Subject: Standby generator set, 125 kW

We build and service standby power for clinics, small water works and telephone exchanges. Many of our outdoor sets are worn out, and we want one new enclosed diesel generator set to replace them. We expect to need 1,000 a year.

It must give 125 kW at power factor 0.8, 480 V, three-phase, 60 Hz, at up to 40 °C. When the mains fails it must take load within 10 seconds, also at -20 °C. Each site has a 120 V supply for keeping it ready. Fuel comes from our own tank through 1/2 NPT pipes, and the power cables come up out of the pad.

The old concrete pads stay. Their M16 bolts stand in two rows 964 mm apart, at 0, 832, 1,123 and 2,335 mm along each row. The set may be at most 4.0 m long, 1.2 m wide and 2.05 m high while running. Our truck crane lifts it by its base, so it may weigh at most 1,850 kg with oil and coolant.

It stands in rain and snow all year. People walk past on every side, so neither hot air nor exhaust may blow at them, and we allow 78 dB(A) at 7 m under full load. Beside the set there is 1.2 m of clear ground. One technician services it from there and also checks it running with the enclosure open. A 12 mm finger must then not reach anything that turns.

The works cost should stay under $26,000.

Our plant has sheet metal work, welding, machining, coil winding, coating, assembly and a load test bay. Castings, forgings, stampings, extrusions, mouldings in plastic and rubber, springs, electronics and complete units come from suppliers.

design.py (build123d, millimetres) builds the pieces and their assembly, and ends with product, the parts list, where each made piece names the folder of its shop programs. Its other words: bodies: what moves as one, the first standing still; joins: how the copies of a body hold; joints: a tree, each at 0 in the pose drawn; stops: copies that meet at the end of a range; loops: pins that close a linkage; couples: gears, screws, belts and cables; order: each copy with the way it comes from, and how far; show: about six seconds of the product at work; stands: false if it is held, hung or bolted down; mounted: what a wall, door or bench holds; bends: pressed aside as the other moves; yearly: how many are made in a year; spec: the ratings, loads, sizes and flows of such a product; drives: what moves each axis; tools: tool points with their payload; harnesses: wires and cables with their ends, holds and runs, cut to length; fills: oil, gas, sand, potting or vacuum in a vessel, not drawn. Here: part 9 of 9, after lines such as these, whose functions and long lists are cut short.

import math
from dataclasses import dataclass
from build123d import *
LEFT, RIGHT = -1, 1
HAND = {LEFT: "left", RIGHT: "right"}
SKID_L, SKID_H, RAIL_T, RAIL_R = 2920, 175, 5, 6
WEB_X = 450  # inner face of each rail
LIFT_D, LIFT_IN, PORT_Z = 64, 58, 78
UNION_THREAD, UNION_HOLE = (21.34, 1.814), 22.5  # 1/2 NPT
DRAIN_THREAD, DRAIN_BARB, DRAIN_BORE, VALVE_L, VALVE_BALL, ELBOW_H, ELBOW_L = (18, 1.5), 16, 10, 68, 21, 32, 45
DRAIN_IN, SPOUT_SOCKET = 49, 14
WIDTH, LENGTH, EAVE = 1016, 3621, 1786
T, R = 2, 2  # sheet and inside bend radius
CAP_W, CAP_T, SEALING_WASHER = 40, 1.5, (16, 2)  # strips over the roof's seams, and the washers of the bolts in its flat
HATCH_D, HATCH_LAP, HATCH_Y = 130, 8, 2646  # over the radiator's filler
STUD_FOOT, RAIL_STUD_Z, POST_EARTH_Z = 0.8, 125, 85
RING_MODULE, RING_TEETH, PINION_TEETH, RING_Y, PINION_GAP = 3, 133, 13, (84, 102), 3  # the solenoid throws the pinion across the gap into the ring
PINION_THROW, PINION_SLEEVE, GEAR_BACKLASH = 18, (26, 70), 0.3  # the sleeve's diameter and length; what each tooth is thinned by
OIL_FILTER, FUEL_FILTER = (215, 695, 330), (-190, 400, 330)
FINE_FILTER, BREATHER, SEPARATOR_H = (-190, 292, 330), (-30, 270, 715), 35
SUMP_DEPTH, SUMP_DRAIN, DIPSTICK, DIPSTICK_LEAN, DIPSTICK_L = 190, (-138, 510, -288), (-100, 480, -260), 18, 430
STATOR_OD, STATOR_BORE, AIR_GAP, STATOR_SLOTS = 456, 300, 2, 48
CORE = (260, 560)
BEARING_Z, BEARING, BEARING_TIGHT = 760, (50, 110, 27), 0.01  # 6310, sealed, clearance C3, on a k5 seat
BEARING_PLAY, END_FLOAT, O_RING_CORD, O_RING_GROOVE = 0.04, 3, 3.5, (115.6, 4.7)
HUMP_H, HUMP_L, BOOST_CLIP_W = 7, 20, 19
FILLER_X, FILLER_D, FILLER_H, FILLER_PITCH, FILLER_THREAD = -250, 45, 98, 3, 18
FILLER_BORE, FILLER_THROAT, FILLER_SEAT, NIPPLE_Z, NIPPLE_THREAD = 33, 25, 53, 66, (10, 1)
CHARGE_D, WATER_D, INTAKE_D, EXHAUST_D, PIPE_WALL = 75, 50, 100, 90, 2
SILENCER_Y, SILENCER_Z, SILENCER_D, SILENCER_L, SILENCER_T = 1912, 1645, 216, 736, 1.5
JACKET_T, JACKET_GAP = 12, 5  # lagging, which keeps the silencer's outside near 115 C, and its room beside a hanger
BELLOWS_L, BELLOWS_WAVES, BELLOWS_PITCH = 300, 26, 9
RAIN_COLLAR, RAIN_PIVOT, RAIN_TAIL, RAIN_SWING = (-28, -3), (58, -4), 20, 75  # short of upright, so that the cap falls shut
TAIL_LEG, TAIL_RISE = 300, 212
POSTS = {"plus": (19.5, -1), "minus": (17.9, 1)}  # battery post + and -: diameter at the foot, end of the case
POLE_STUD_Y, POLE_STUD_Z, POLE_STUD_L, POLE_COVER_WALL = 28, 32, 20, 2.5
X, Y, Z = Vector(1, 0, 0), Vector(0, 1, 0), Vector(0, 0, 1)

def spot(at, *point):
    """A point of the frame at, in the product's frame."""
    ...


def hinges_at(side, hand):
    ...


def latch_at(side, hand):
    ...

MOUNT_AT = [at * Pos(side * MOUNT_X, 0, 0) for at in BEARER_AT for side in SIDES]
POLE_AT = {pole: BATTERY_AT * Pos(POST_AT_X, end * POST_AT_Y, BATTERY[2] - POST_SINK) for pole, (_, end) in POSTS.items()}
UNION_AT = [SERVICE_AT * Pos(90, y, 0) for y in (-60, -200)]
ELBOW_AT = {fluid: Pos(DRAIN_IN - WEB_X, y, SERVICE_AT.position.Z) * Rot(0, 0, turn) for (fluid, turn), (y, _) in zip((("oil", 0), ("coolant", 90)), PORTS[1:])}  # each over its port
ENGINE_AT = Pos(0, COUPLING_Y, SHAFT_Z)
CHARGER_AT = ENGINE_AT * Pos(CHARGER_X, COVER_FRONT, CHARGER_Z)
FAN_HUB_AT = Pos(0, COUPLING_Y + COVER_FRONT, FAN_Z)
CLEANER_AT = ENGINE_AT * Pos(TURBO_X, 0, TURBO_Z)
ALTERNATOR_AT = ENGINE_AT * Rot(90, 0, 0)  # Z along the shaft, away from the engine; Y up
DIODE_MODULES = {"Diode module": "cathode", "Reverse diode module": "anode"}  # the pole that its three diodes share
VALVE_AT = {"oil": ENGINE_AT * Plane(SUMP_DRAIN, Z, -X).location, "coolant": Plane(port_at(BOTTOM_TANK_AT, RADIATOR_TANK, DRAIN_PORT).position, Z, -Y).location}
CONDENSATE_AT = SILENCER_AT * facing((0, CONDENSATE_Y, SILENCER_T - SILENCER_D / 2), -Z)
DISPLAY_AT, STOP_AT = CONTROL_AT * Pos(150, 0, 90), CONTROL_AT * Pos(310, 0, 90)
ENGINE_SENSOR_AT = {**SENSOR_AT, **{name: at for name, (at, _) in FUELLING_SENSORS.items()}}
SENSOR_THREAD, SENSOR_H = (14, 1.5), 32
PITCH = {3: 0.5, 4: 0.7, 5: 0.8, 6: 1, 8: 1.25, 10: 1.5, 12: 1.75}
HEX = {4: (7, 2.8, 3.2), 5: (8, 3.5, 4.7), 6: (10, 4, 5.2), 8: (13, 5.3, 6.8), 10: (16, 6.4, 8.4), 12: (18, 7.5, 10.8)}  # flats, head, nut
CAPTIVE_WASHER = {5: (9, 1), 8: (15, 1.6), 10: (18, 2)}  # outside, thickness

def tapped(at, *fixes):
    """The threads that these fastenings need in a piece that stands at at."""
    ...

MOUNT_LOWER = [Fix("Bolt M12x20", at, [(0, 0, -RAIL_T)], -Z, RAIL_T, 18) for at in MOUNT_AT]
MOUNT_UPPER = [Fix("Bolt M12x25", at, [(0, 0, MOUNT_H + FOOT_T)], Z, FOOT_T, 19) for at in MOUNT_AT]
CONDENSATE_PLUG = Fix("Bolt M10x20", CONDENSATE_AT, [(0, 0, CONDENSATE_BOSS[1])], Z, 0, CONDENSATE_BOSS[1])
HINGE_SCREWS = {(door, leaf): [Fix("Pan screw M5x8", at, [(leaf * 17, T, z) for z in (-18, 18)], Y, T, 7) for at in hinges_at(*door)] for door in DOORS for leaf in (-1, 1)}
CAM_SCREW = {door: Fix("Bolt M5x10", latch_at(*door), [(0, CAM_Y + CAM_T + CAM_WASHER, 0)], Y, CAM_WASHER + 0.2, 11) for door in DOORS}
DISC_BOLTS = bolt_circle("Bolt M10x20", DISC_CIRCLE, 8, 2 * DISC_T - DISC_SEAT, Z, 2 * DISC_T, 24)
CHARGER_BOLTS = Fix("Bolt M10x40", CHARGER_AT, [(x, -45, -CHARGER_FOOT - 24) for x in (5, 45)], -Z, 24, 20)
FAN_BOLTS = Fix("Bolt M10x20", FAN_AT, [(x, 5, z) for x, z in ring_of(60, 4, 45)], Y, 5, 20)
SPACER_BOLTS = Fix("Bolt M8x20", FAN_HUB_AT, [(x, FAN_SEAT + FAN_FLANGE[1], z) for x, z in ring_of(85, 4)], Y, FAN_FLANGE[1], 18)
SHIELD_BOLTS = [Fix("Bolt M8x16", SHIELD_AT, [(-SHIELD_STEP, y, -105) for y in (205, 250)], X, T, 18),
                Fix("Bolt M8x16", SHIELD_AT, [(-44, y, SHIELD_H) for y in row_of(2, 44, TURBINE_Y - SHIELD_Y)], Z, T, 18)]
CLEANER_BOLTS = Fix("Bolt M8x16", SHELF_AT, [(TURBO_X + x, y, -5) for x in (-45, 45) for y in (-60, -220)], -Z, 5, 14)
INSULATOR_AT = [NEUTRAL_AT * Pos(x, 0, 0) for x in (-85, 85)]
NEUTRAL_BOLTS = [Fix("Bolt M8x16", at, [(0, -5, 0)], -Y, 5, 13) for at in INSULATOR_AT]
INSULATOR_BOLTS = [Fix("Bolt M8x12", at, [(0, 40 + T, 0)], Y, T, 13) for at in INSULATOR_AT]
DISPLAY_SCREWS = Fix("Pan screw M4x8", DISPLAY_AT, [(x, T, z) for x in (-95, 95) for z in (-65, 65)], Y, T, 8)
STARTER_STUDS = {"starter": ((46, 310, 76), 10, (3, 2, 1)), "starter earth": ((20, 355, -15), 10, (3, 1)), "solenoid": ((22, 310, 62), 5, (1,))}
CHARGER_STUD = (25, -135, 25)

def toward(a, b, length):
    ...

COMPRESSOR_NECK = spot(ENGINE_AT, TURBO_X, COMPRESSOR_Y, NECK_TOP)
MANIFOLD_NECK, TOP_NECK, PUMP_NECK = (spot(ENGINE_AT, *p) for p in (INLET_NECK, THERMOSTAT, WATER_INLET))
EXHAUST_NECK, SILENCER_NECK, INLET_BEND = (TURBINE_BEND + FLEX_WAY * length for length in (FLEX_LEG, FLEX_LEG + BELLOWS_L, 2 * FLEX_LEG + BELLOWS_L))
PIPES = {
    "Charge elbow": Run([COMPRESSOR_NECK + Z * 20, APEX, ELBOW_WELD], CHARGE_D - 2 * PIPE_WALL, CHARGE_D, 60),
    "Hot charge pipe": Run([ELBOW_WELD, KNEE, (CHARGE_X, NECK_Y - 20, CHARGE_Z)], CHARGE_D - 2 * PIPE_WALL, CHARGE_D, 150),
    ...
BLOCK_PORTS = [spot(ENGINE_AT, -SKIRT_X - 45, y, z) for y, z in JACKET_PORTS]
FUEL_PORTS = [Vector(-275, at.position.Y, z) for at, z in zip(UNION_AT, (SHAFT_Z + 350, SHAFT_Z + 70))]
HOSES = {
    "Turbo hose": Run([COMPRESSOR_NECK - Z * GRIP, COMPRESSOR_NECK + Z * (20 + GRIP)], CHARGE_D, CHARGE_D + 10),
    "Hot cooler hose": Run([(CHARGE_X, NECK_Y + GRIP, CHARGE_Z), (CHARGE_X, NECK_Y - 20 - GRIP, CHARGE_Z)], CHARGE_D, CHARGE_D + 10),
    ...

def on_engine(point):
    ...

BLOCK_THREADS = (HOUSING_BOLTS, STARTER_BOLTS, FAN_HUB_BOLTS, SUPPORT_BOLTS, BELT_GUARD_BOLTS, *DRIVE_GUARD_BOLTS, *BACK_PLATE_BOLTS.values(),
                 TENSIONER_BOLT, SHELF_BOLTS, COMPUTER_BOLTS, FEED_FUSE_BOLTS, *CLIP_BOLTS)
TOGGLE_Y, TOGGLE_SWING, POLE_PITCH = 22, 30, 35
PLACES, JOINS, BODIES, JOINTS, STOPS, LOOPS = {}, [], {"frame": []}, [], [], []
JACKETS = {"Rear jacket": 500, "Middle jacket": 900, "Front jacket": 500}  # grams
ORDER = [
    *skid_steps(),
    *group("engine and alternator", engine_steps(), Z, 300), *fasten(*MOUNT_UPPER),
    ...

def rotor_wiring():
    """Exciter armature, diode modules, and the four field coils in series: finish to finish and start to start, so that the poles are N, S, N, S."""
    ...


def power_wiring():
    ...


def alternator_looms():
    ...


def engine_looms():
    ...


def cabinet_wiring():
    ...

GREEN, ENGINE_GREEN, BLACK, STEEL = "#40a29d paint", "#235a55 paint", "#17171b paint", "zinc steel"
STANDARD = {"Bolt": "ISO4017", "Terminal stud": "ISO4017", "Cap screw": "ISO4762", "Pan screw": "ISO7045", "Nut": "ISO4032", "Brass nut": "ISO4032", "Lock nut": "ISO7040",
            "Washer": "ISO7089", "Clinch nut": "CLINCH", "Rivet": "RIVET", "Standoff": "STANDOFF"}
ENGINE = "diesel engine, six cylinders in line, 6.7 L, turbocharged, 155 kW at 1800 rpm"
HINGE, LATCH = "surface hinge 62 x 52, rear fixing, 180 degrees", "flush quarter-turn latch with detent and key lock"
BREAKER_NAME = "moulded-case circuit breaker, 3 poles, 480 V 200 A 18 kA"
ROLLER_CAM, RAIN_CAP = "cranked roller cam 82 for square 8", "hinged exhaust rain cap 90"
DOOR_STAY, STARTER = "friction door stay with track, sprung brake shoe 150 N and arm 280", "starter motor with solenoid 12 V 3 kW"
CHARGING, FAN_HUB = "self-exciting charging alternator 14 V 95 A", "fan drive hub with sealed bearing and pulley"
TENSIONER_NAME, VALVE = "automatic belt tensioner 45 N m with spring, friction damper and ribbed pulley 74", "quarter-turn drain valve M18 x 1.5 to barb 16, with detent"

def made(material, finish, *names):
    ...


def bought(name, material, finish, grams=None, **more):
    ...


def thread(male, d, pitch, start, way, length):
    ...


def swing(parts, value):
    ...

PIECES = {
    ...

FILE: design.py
    **made("steel DC01", BLACK, "Breaker box wrap", "Breaker box rear end", "Breaker box front end", "Breaker box cover", "Breaker bracket",
           "Control box wrap", "Control box rear leg", "Control box front leg", "Control box cover", "Service cover", "Terminal box", "Terminal box rear end", "Terminal box front end", "Terminal lid",
           "Fan shroud", "Fan guard", "Belt guard", "Drive guard", "Lower guard", "Guard back left", "Guard back right", "Inlet screen", "Outlet screen", "Pilot cover", "Tie rail"),
    **made("mild steel S235", ENGINE_GREEN, "Stator shell", "Landing bar", "Shell ring", "Alternator foot", "Terminal saddle", "Lifting lug"),
    **made("cast iron", ENGINE_GREEN, "Adaptor", "End bracket"),
    **made("electrical steel M400-50A", "steel", "Stator core", "Rotor core", "Exciter rotor core", "Exciter stator core", "Pilot core"),
    **made("copper winding", "copper", "Stator winding", "Field coil", "Exciter rotor winding", "Exciter field coil", "Pilot winding"),
    **made("steel C45", "steel", "Shaft", "Coupling hub"),
    **made("structural steel S355", STEEL, "Flex disc", "Disc clamp ring"),
    **made("mild steel S235", STEEL, "Carrier spacer", "Magnet washer"),
    **made("aluminium 1350", "aluminium", "Damper plate", "Damper bar"),
    **made("aluminium 6063-T6", "aluminium", "Coil brace"),
    **made("aramid paper", "#e8dfc0 plastic", "Slot liner", "Pole wrap"),
    **made("G10 laminate", "#b9bf7a plastic", "Slot wedge", "Exciter wedge"),
    **made("aluminium A356", "aluminium", "Alternator fan", "Radiator top tank", "Radiator bottom tank", "Charge tank left", "Charge tank right"),
    **made("aluminium 6061-T6", "aluminium", "Water neck", "Charge neck", "Filler neck"),
    **made("stainless steel 304", "stainless steel", "Heat shield", "Hot charge pipe", "Cold charge pipe", "Bead ring", "Tail pipe guide"),
    **made("GPO-3 laminate", "#9c2f26 plastic", "Diode carrier", "Terminal board"),
    **made("ABS V0", "#17171b plastic", "Blank pocket", "Breaker pocket"),
    **made("ABS V0", "#26262e plastic", "Breaker box hood"),
    **made("copper ETP", "copper", "Bus bar"),
    **made("FR4", "green plastic", "Controller board", "Regulator board"),
    "Engine block": bought(ENGINE, "cast iron", ENGINE_GREEN, 358000, threads=tapped(ENGINE_AT, *BLOCK_THREADS) + thread(False, *DRAIN_THREAD, SUMP_DRAIN, X, 16)
                           + [t for at in (OIL_FILTER, FUEL_FILTER, FINE_FILTER) for t in thread(True, 24, 1.5, at, -Z, 18)]
                           + [t for at in ENGINE_SENSOR_AT.values() for t in thread(False, *SENSOR_THREAD, on_engine(at.position), X, 16)]),  # with the coolant in its jacket
    "Engine crankshaft": bought(ENGINE, "steel C45", "blackened steel", 105000, threads=tapped(ENGINE_AT, DISC_BOLTS)),
    "Engine turbocharger": bought(ENGINE, "cast iron", "#57514d paint", 27000, threads=tapped(ENGINE_AT, *SHIELD_BOLTS)),
    "Engine oil drain": bought(ENGINE, "mild steel S235", ENGINE_GREEN, 600),
    "Engine oil feed": bought(ENGINE, "stainless steel 304", "stainless steel", 200),
    "Engine dipstick": bought(ENGINE, "spring steel", "#e0b41c plastic", 60),
    "Engine pump pulley": bought(ENGINE, "steel C45", BLACK, 900),
    "Engine idler pulley": bought(ENGINE, "steel DC01", BLACK, 400),
    "Belt tensioner": bought(TENSIONER_NAME, "aluminium A380", "aluminium", 250),
    "Tensioner arm": bought(TENSIONER_NAME, "aluminium A380", "aluminium", 650),
    "Tensioner pulley": bought(TENSIONER_NAME, "steel DC01", BLACK, 400),
    "Drain valve": bought(VALVE, "brass CW617N", "nickel", threads=thread(True, *DRAIN_THREAD, (0, 0, 0), -Z, 10)),
    "Drain valve lever": bought(VALVE, "stainless steel 304", "#c0281e paint"),
    "Drain elbow": bought("bulkhead elbow 1/2 NPT to barb 16", "brass CW617N", "brass", threads=thread(True, *UNION_THREAD, (0, 0, 0), -Z, 28)),
    "Overflow nipple": bought("hose nipple M10 x 1 to barb 10", "stainless steel 304", "stainless steel", threads=thread(True, *NIPPLE_THREAD, (0, 0, 0), -Z, 6)),
    "Level switch": bought("coolant level switch M18 x 1.5, 12 V 0.1 A", "stainless steel 304", "black plastic", 60, threads=thread(True, *DRAIN_THREAD, (0, 0, 0), -Z, 9)),
    **{name: bought(f"earthing {name[0].lower()}{name[1:]}, flange 14", *metal, threads=thread(True, 5, PITCH[5], (0, 0, STUD_FOOT), Z, 12 - STUD_FOOT))
       for name, metal in (("Weld stud M5x12", ("aluminium 5052-H32", "aluminium")), ("Steel weld stud M5x12", ("mild steel S235", STEEL)))},
    "Oil filter": bought("spin-on oil filter 118 x 220", "steel DC01", ENGINE_GREEN, 1500, threads=thread(False, 24, 1.5, (0, 0, 0), -Z, 22)),
    "Fuel filter": bought("spin-on fuel filter with water drain 94 x 185", "steel DC01", "white paint", 900, threads=thread(False, 24, 1.5, (0, 0, 0), -Z, 22)),
    "Fine fuel filter": bought("spin-on fuel filter 5 um, 94 x 140", "steel DC01", "white paint", 600, threads=thread(False, 24, 1.5, (0, 0, 0), -Z, 22)),
    "Starter": bought(STARTER, "mild steel S235", "#85858c paint", 8950,
                      threads=[t for point, d, _ in STARTER_STUDS.values() for t in thread(True, d, PITCH[d], point, Y, 2 * d)]),
    "Starter pinion": bought(STARTER, "case-hardening steel 16MnCr5", "blackened steel", 350),
    "Starter shaft": bought(STARTER, "case-hardening steel 16MnCr5", "steel", 200),
    "Charging alternator": bought(CHARGING, "aluminium A380", BLACK, 4700, threads=tapped(CHARGER_AT, CHARGER_BOLTS) + thread(True, 8, PITCH[8], CHARGER_STUD, -Y, 16)),
    "Charging alternator pulley": bought(CHARGING, "steel C45", STEEL, 1300),
    "Fan hub support": bought(FAN_HUB, "cast iron", ENGINE_GREEN, 2400),
    "Fan hub pulley": bought(FAN_HUB, "cast iron", BLACK, 4500, threads=tapped(FAN_HUB_AT, SPACER_BOLTS)),
    "Fan spacer": bought("flanged fan spacer, pilot 30, 109 long", "aluminium 6061-T6", "aluminium", threads=tapped(FAN_HUB_AT, FAN_BOLTS)),
    "Fan": bought("pusher fan impeller 660, 7 blades", "PA6-GF30", "black plastic", 3200),
    "Fan belt": bought("ribbed belt 8PK", "rubber EPDM", "black rubber"),
    "Engine computer": bought("engine control module 12 V 60 W", "aluminium A380", "aluminium", 2200),
    **{name: bought(f"{name.lower()} M14 x 1.5, 5 V", "brass C360", "black plastic", 50, threads=thread(True, *SENSOR_THREAD, (0, 0, 0), -Z, 12)) for name in ENGINE_SENSOR_AT},
    "Loom clip": bought("cushioned P-clip 13 for M6", "stainless steel 304", "black rubber", 8),
    "Circlip": bought("retaining ring DIN 471 50 x 2, a spring clip", "spring steel", "blackened steel", flexible=True),
    "Fan circlip": bought("retaining ring DIN 471 75 x 2.5, a spring clip", "spring steel", "blackened steel", flexible=True),
    "Bearing O-ring": bought(f"ORING {BEARING[1]}x{O_RING_CORD}", "rubber FKM", "black rubber"),
    "Current transformer": bought("three-phase current transformer 250 A to 0.1 A, 600 V, windows 28 at 55", "PA6-GF30 V0", "black plastic", 800),
    "Air cleaner": bought("dry air cleaner 240 x 350, outlet 100", "PP", "black plastic", 3600, threads=tapped(CLEANER_AT, CLEANER_BOLTS)),
    "Coolant heater": bought("coolant heater 120 V 1500 W with thermostat and thermal fuse", "aluminium A380", "aluminium", 1400),
    "Fuel union": bought("bulkhead union 1/2 NPT to barb 10", "brass C360", "brass", threads=thread(True, *UNION_THREAD, (0, 0, 0), -Z, 28)),
    "Breather union": bought("bulkhead union 1/2 NPT to barb 16", "brass C360", "brass", threads=thread(True, *UNION_THREAD, (0, 0, 0), -Z, 28)),
    "Drain spout": bought("swivel tube elbow 1/2 NPSM to tube 18", "mild steel S235", "blackened steel", threads=thread(False, *UNION_THREAD, (0, 0, SPOUT_SOCKET - 28), -Z, SPOUT_SOCKET)),
    "Union nut": bought("pipe lock nut 1/2 in", "brass C360", "brass", threads=thread(False, *UNION_THREAD, (0, 0, 0), -Z, 8)),
    "Isolator": bought("bonded rubber isolator 100 x 60, M12, 5 kN", "rubber NR", "black rubber", 950, threads=tapped(MOUNT_AT[0], MOUNT_LOWER[0], MOUNT_UPPER[0])),
    "Radiator core": bought("brazed radiator core 812 x 1000 x 80", "aluminium 3003-H14", "aluminium", 17000),
    "Charge cooler core": bought("brazed charge-air cooler core 632 x 1000 x 60", "aluminium 3003-H14", "aluminium", 13000),
    "Cooler bush": bought("anti-vibration grommet for hole 18", "silicone", "black rubber"),
    "Bush sleeve": bought("flanged grommet sleeve 12 x 11, bore 8.4", "mild steel S235", STEEL),
    "Radiator cap": bought("radiator pressure cap 1 bar", "stainless steel 304", "stainless steel", 90, threads=thread(False, FILLER_D, FILLER_PITCH, (0, 0, 0), -Z, 14)),
    "Overflow bottle": bought("coolant overflow bottle 2.5 L with cap", "HDPE", "white plastic", 370),
    "Exhaust bellows": bought(f"exhaust bellows {EXHAUST_D} x {BELLOWS_L}", "stainless steel 304", "stainless steel", 1300),
    "Silencer inlet": bought("pressed weld elbow 90 x 2, R 70, 52 degrees, with legs", "mild steel S235", "#303033 paint"),
    "Condensate boss": bought("threaded weld boss 18 x 20", "mild steel S235", "#303033 paint", threads=tapped(CONDENSATE_AT, CONDENSATE_PLUG)),
    **{name: bought(f"exhaust lagging, fibre mat {JACKET_T} in glass cloth, laced with wire, {name.lower()}", "ceramic fibre board", "#303033 paint", grams) for name, grams in JACKETS.items()},
    "Exhaust band clamp": bought("exhaust band clip 90 x 60", "stainless steel 304", "stainless steel", flexible=True),
    "Rain cap collar": bought(RAIN_CAP, "stainless steel 304", "stainless steel"),
    "Rain cap flap": bought(RAIN_CAP, "stainless steel 304", "stainless steel"),
    "Charge elbow": bought("pressed weld elbow 75 x 2, R 60, 120 degrees, with one leg", "stainless steel 304", "stainless steel"),
    "Intake heat sleeve": bought("self-adhesive aluminised heat wrap", "fabric", "aluminium", 120),
    "Hub key": bought("parallel key DIN 6885 A 20 x 12 x 63", "steel C45", "steel"),
    **{f"Large washer M{d}": bought(f"large washer ISO 7093 M{d}", "mild steel S235", STEEL) for d in (5, 6)},
    **{f"Washer nut M{d}": bought(f"hexagon nut M{d} with captive conical washer", "bolt steel 23MnB4", STEEL, threads=thread(False, d, PITCH[d], (0, 0, 0), Z, t + HEX[d][2]))
       for d, (_, t) in CAPTIVE_WASHER.items()},
    "Bearing inner ring": bought("BEARING 6310-2RS C3", "bearing steel 100Cr6", "steel", 260),
    "Bearing outer ring": bought("BEARING 6310-2RS C3", "bearing steel 100Cr6", "steel", 820),
    **{name: bought(f"rotating rectifier half bridge 800 V 70 A, common {pole}, with varistor", "PBT-GF30", "black plastic", 90) for name, pole in DIODE_MODULES.items()},
    "Pilot magnet": bought("eight-pole NdFeB magnet rotor on steel hub 100 x 25", "steel C45", "blackened steel", 1200),
    "Cable boot": bought("flexible conduit boot 110", "rubber EPDM", "black rubber"),
    "Lead gland": bought("gripping entry grommet for bore 102, pierced for four leads of 13", "rubber EPDM", "black rubber"),
    "Lead bush": bought("gripping entry grommet 72 x 60 for wall 6, pierced for four leads of 12", "silicone", "black rubber"),
    "Window grommet": bought("open grommet 70 x 75 for wall 8", "silicone", "black rubber"),
    "Sensing fuse block": bought("finger-safe fuse block, 3 poles, with class CC fuses 2 A, 600 V, 200 kA", "PA6 V0", "black plastic", 150),
    **{f"Stud boot M{d}": bought(f"insulating boot for a terminal of {d}", "silicone", "#b02a3a plastic") for d in (8, 10)},
    "Pole cover": bought("insulating cover for a battery post clamp", "rubber EPDM", "#b02a3a plastic"),
    "Feed fuse holder": bought("sealed fuse holder with leads and 20 A fuse, 32 V", "PA6 V0", "black plastic", 40),
    "Breaker case": bought(BREAKER_NAME, "BMC", "#2b2b2e plastic", 2200),
    "Breaker toggle": bought(BREAKER_NAME, "PA6-GF30 V0", "black plastic", 15),
    "Bar insulator": bought("stand-off insulator 40, M8, 1 kV", "BMC", "#9c2f26 plastic", threads=tapped(INSULATOR_AT[0], NEUTRAL_BOLTS[0], INSULATOR_BOLTS[0])),
    "Grommet": bought("gripping grommet for hole 20 and conduit 14", "rubber EPDM", "black rubber"),
    "Display": bought("operator display with keys 12 V 3 W", "PC-ABS V0", "#3b3d42 plastic", 500, threads=tapped(DISPLAY_AT, DISPLAY_SCREWS)),
    "Stop button": bought("emergency stop button 22 mm, 2 NC, 6 A", "PA6", "#c0281e plastic", 70, threads=thread(True, 22, 1, (0, 0, 0), Y, 16)),
    "Stop button nut": bought("ring nut M22 x 1", "PA6", "black plastic", threads=thread(False, 22, 1, (0, T, 0), Y, 7)),
    "Battery charger": bought("battery charger 120 V to 12 V 6 A", "aluminium 6063-T6", "aluminium", 1600),
    "DIN rail": bought("DIN rail 35 x 7.5 x 280", "galvanised steel DX51D", STEEL),
    "Rail terminal": bought("DIN rail terminal 6 mm2, 600 V 40 A", "PA6 V0", "grey plastic", 15),
    "Earth terminal": bought("DIN rail earth terminal 6 mm2, bonded to the rail by its foot", "PA6 V0", "#9bb52a plastic", 22),
    "Fuse holder": bought("DIN rail fuse holder 10 x 38 with 16 A fuse", "PA6 V0", "white plastic", 60),
    "Control fuse holder": bought("DIN rail fuse holder 10 x 38 with 4 A fuse", "PA6 V0", "white plastic", 60),
    "Terminal bridge": bought("plug-in bridge for two rail terminals, pitch 8.2, 40 A", "brass C260", "#c0281e plastic", 3),
    "Relay": bought("DIN rail relay 12 V 30 A", "PA6 V0", "#27508f plastic", 90),
    "Battery pad": bought("self-adhesive EPDM sponge strip 30 x 10 x 165", "foam", "black rubber", 8),
    "Battery": bought("lead-acid starter battery 12 V 100 Ah, 353 x 175 x 190", "PP", "black plastic", 23000),
    "Battery jacket": bought("quilted insulating battery jacket with terminal hood, laced with cord", "felt", "#1d1d24 plastic", 350),
    **{f"Post clamp {pole}": bought(f"battery post clamp {d} with stud M10", "brass CW617N", "tin", threads=thread(True, 10, PITCH[10], (0, end * POLE_STUD_Y, POLE_STUD_Z), Z, POLE_STUD_L))
       for pole, (d, end) in POSTS.items()},
    "Hinge post leaf": bought(HINGE, "zinc", BLACK, threads=tapped(hinges_at(RIGHT, 1)[0], HINGE_SCREWS[(RIGHT, 1), -1][0])),
    "Hinge door leaf": bought(HINGE, "zinc", BLACK, threads=tapped(hinges_at(RIGHT, 1)[0], HINGE_SCREWS[(RIGHT, 1), 1][0])),
    "Latch housing": bought(LATCH, "PA6-GF30", "black plastic"),
    "Latch lock": bought(LATCH, "zinc", "chrome"),
    "Latch handle": bought(LATCH, "zinc", BLACK, threads=tapped(latch_at(RIGHT, 1), CAM_SCREW[RIGHT, 1])),
    "Latch barrel": bought(LATCH, "zinc", "chrome"),
    "Latch cam": bought(ROLLER_CAM, "mild steel S235", STEEL),
    "Latch roller": bought(ROLLER_CAM, "PA6", "black plastic"),
    **{f"Door seal {hand}-hand": bought("push-on edge seal with hollow sponge side bulb 18 x 6", "rubber EPDM", "black rubber", 450) for hand in HAND.values()},
    "Stay track": bought(DOOR_STAY, "aluminium 6063-T6", BLACK),
    "Stay shoe": bought(DOOR_STAY, "PA6-GF30", "black plastic"),
    "Stay arm": bought(DOOR_STAY, "mild steel S235", BLACK),
    "Stay stop pin": bought("grooved pin ISO 8740 6 x 24", "stainless steel 304", "stainless steel"),
    "Pivot bush": bought("flanged pivot bush 12 x 4.5, bore 8.2", "phosphor bronze", "brass"),
    "Flanged screw M6x12": bought("flanged button screw ISO 7380-2 M6x12", "bolt steel 23MnB4", "#1f4a46 paint", threads=thread(True, 6, 1, (0, 0, 0), -Z, 12)),
    "Sealing bolt M6x16": bought("hexagon bolt M6 with captive bonded sealing washer 16", "stainless steel 304", "stainless steel", threads=thread(True, 6, 1, (0, 0, 0), -Z, 16 - SEALING_WASHER[1])),
    "Filler hatch": bought(f"closed grommet with pull tab for hole {HATCH_D}", "rubber EPDM", "black rubber"),
    **{name: bought(f"reinforced hose {run.bore} x {run.d}, {name.lower()}", "rubber NBR" if name.startswith(("Fuel", "Oil", "Breather")) else "rubber FKM" if run.bore == CHARGE_D else "rubber EPDM", "black rubber")
       for name, run in HOSES.items()},
    **{name: bought(name.lower(), "stainless steel 304", "stainless steel", flexible=True) for name in PLACES if name.startswith("Hose clip")},
    **{name: {"bought": f"{STANDARD[kind]} {size}", "finish": {"Terminal stud": "brass", "Brass nut": "brass", "Rivet": GREEN}.get(kind, STEEL)} for name in PLACES for kind, _, size in [name.rpartition(" ")] if kind in STANDARD},
}
PIECES["Lock nut M4"]["bought"] = "ISO10511 M4"
PIECES["Hose clip 85"]["bought"] = f"T-bolt hose clip 85 x {BOOST_CLIP_W}"
PIECES["Filler neck"]["threads"] = thread(True, FILLER_D, FILLER_PITCH, (0, 0, FILLER_H), -Z, FILLER_THREAD) + thread(False, *NIPPLE_THREAD, (-FILLER_D / 2, 0, NIPPLE_Z), X, 6)


def flow(fluid, bar, bore, start, end, valve=None):
    return {"of": fluid, "bar": bar, "bore": bore, "in": list(start), "out": list(end), **({"open": {valve: 90}, "shut": {valve: 0}} if valve else {})}


FLOWS = [
    flow("air", 0, 85, spot(CLEANER_AT, 0, 150, 0), spot(CLEANER_AT, 0, 400, 0)),  # air cleaner to compressor
    flow("air", 2, 60, COMPRESSOR_NECK - Z * 20, MANIFOLD_NECK - Z * 20),  # compressor, charge cooler, intake manifold
    flow("exhaust gas", 0.1, 75, EXHAUST_NECK - Z * 20, toward(*PIPES["Tail pipe"].points[:-3:-1], 20)),  # turbine, bellows, silencer, tail pipe
    flow("water", 1, 38, TOP_NECK - Z * 20, PUMP_NECK + Z * 20),  # thermostat, radiator, water pump
    flow("water", 1, 10, *[port + X * 10 for port in BLOCK_PORTS]),  # block, coolant heater, block
    *[flow("diesel fuel", 0.5, 6, spot(at, 0, 0, -20), port + X * 10) for at, port in zip(UNION_AT, FUEL_PORTS)],
    *[flow(fluid, bar, 8, spot(VALVE_AT[name], 0, 0, -5), (-WEB_X - RAIL_T, ELBOW_AT[name].position.Y, PORT_Z), f"{name} drain") for name, fluid, bar in (("oil", "oil", 0.1), ("coolant", "water", 1))],
]

product = {
    "name": "Enclosed diesel generator set, 125 kW",
    "yearly": 1000,
    "pieces": PIECES,
    "bodies": BODIES,
    "joins": JOINS,
    "joints": JOINTS,
    "stops": STOPS,
    "loops": LOOPS,
    "bends": [["Fan belt-1", "Tensioner pulley-1"]],
    "couples": [{"follows": joint, "drive": "rotor", "between": [wheel, "Engine crankshaft-1"], "belt": "Fan belt-1", "crossed": on_back}
                for joint, wheel, on_back in (("fan", "Fan hub pulley-1", False), ("charging pulley", "Charging alternator pulley-1", False),
                                              ("water pump", "Engine pump pulley-1", True), ("idler pulley", "Engine idler pulley-1", True),
                                              ("tensioner pulley", "Tensioner pulley-1", False))],
    "drives": [{"joint": "rotor", "by": ["Engine block-1", "Engine crankshaft-1"], "rated": 822, "peak": 900, "speed": 10800, "brake": False},  # 155 kW at 1800 rpm
               {"joint": "starter", "by": ["Starter-1", "Starter shaft-1"], "rated": 19, "peak": 55, "speed": 9000, "brake": False},  # 3 kW at 1500 rpm, which cranks the engine at 147
               {"joint": "pinion", "by": ["Starter shaft-1", "Starter pinion-1"], "rated": 80, "peak": 150, "speed": 300, "brake": False}],  # the starter's solenoid moves it along the shaft, against a return spring
    "tools": [{"on": "Rotor core-1", "at": list(spot(ALTERNATOR_AT, 0, STATOR_BORE / 2 - AIR_GAP, sum(CORE) / 2)), "payload_kg": 0}],
    "fills": [{"in": "Engine block-1", "of": "mineral oil", "litres": 17}, {"in": "Radiator bottom tank-1", "of": "water", "litres": 16}],
    "stands": False,
    "mounted": ["Skid rail left-1", "Skid rail right-1"],
    # Supplies
    #   480/277 V, 188 A: stator, Stator L1 to L3, terminal board, Output L1 to L3, 200 A breaker, site cables; Stator N and Output N to the neutral bar
    #   480 V, 0.1 A for measuring: studs L1 to L3, Sensing taps, three 2 A fuses in the terminal box, Voltage loom, controller
    #   60 V, 2.8 A: pilot generator, Pilot loom, regulator; from there 26 V, 6 A by the Exciter loom to the exciter's field
    #   38 A on the rotor: Exciter armature, diode modules, Field plus, the four coils with their links, Field minus
    #   12 V, 95 A (600 A while cranking): battery, Battery plus and minus, starter; charging alternator by the Charge lead, and back through the block
    #   12 V, 18 A: starter's studs, Fuse lead, feed fuse (20 A; no wire behind it is under AWG12, 21 A), Starter loom, terminals P and M; F2 (4 A) to the controller, F3 (16 A) to the contacts of both relays
    #   120 V, 14 A from the site, at the lower clamps of F1 (16 A), N1 and PE1: Heater cord, and battery charger, which gives 6 A to P and M
    # Drives and inputs
    #   starter solenoid: K2, Starter loom; engine computer: K1 and CAN, Engine loom; injectors: Injector loom
    #   rail pressure, boost, cam phase and the pump's metering valve: Fuelling loom, engine computer
    #   oil pressure, speed, coolant temperature and level: Sensor loom, engine computer; output: Voltage loom and Current loom, controller
    #   display and stop button: Cover loom; the button cuts the coils of K1 and K2, and with them fuel and starter; remote start: J8 of the controller
    "harnesses": [*rotor_wiring(), *power_wiring(), *alternator_looms(), *engine_looms(), *cabinet_wiring()],
    "order": ORDER,
    "show": [{"move": swing("latch", 90), "seconds": 0.6}, {"move": swing("door", 88), "seconds": 1.5}, {"move": {"pinion": PINION_THROW}, "seconds": 0.2},
             {"move": {"starter": 720, "rotor": 720 * PINION_TEETH / RING_TEETH}, "seconds": 0.6, "steady": True}, {"move": {"pinion": 0}, "seconds": 0.2},
             {"move": {"rotor": 360, "rain cap": RAIN_SWING}, "seconds": 1},
             {"move": {"breaker": TOGGLE_SWING, "rotor": 600}, "seconds": 0.5, "steady": True}, {"move": {"rotor": 1800}, "seconds": 2, "steady": True}],
    "spec": {"size": [WIDTH, LENGTH, SILENCER_Z + TAIL_RISE + 5],  # up to the shut rain cap
             "grams": 1650000,
             "volts": 480, "amps": 188, "hz": 60, "watts": 125000, "ka": 18, "watts_lost": 10000, "cooling": "forced air", "ip": "IP23", "flows": FLOWS,
             "hot": {"Coolant heater-1": 50, "Exhaust bellows-1": 450, "Silencer inlet-1": 420, "Silencer shell-1": 450, "Tail pipe-1": 350},  # skins at full load
             "mates": [["Engine block-1", "SAE housing 3"], ["Adaptor-1", "SAE adaptor 3"], ["Engine crankshaft-1", "SAE flywheel 11.5"], ["Flex disc-2", "SAE disc 11.5"],
                       ["DIN rail-1", "DIN rail"], ["Control box cover-1", "22 mm hole"],
                       *[["Battery-1", f"battery post {pole}", list(at.position), [0, 0, 1]] for pole, at in zip("+-", POLE_AT.values())]]},
}
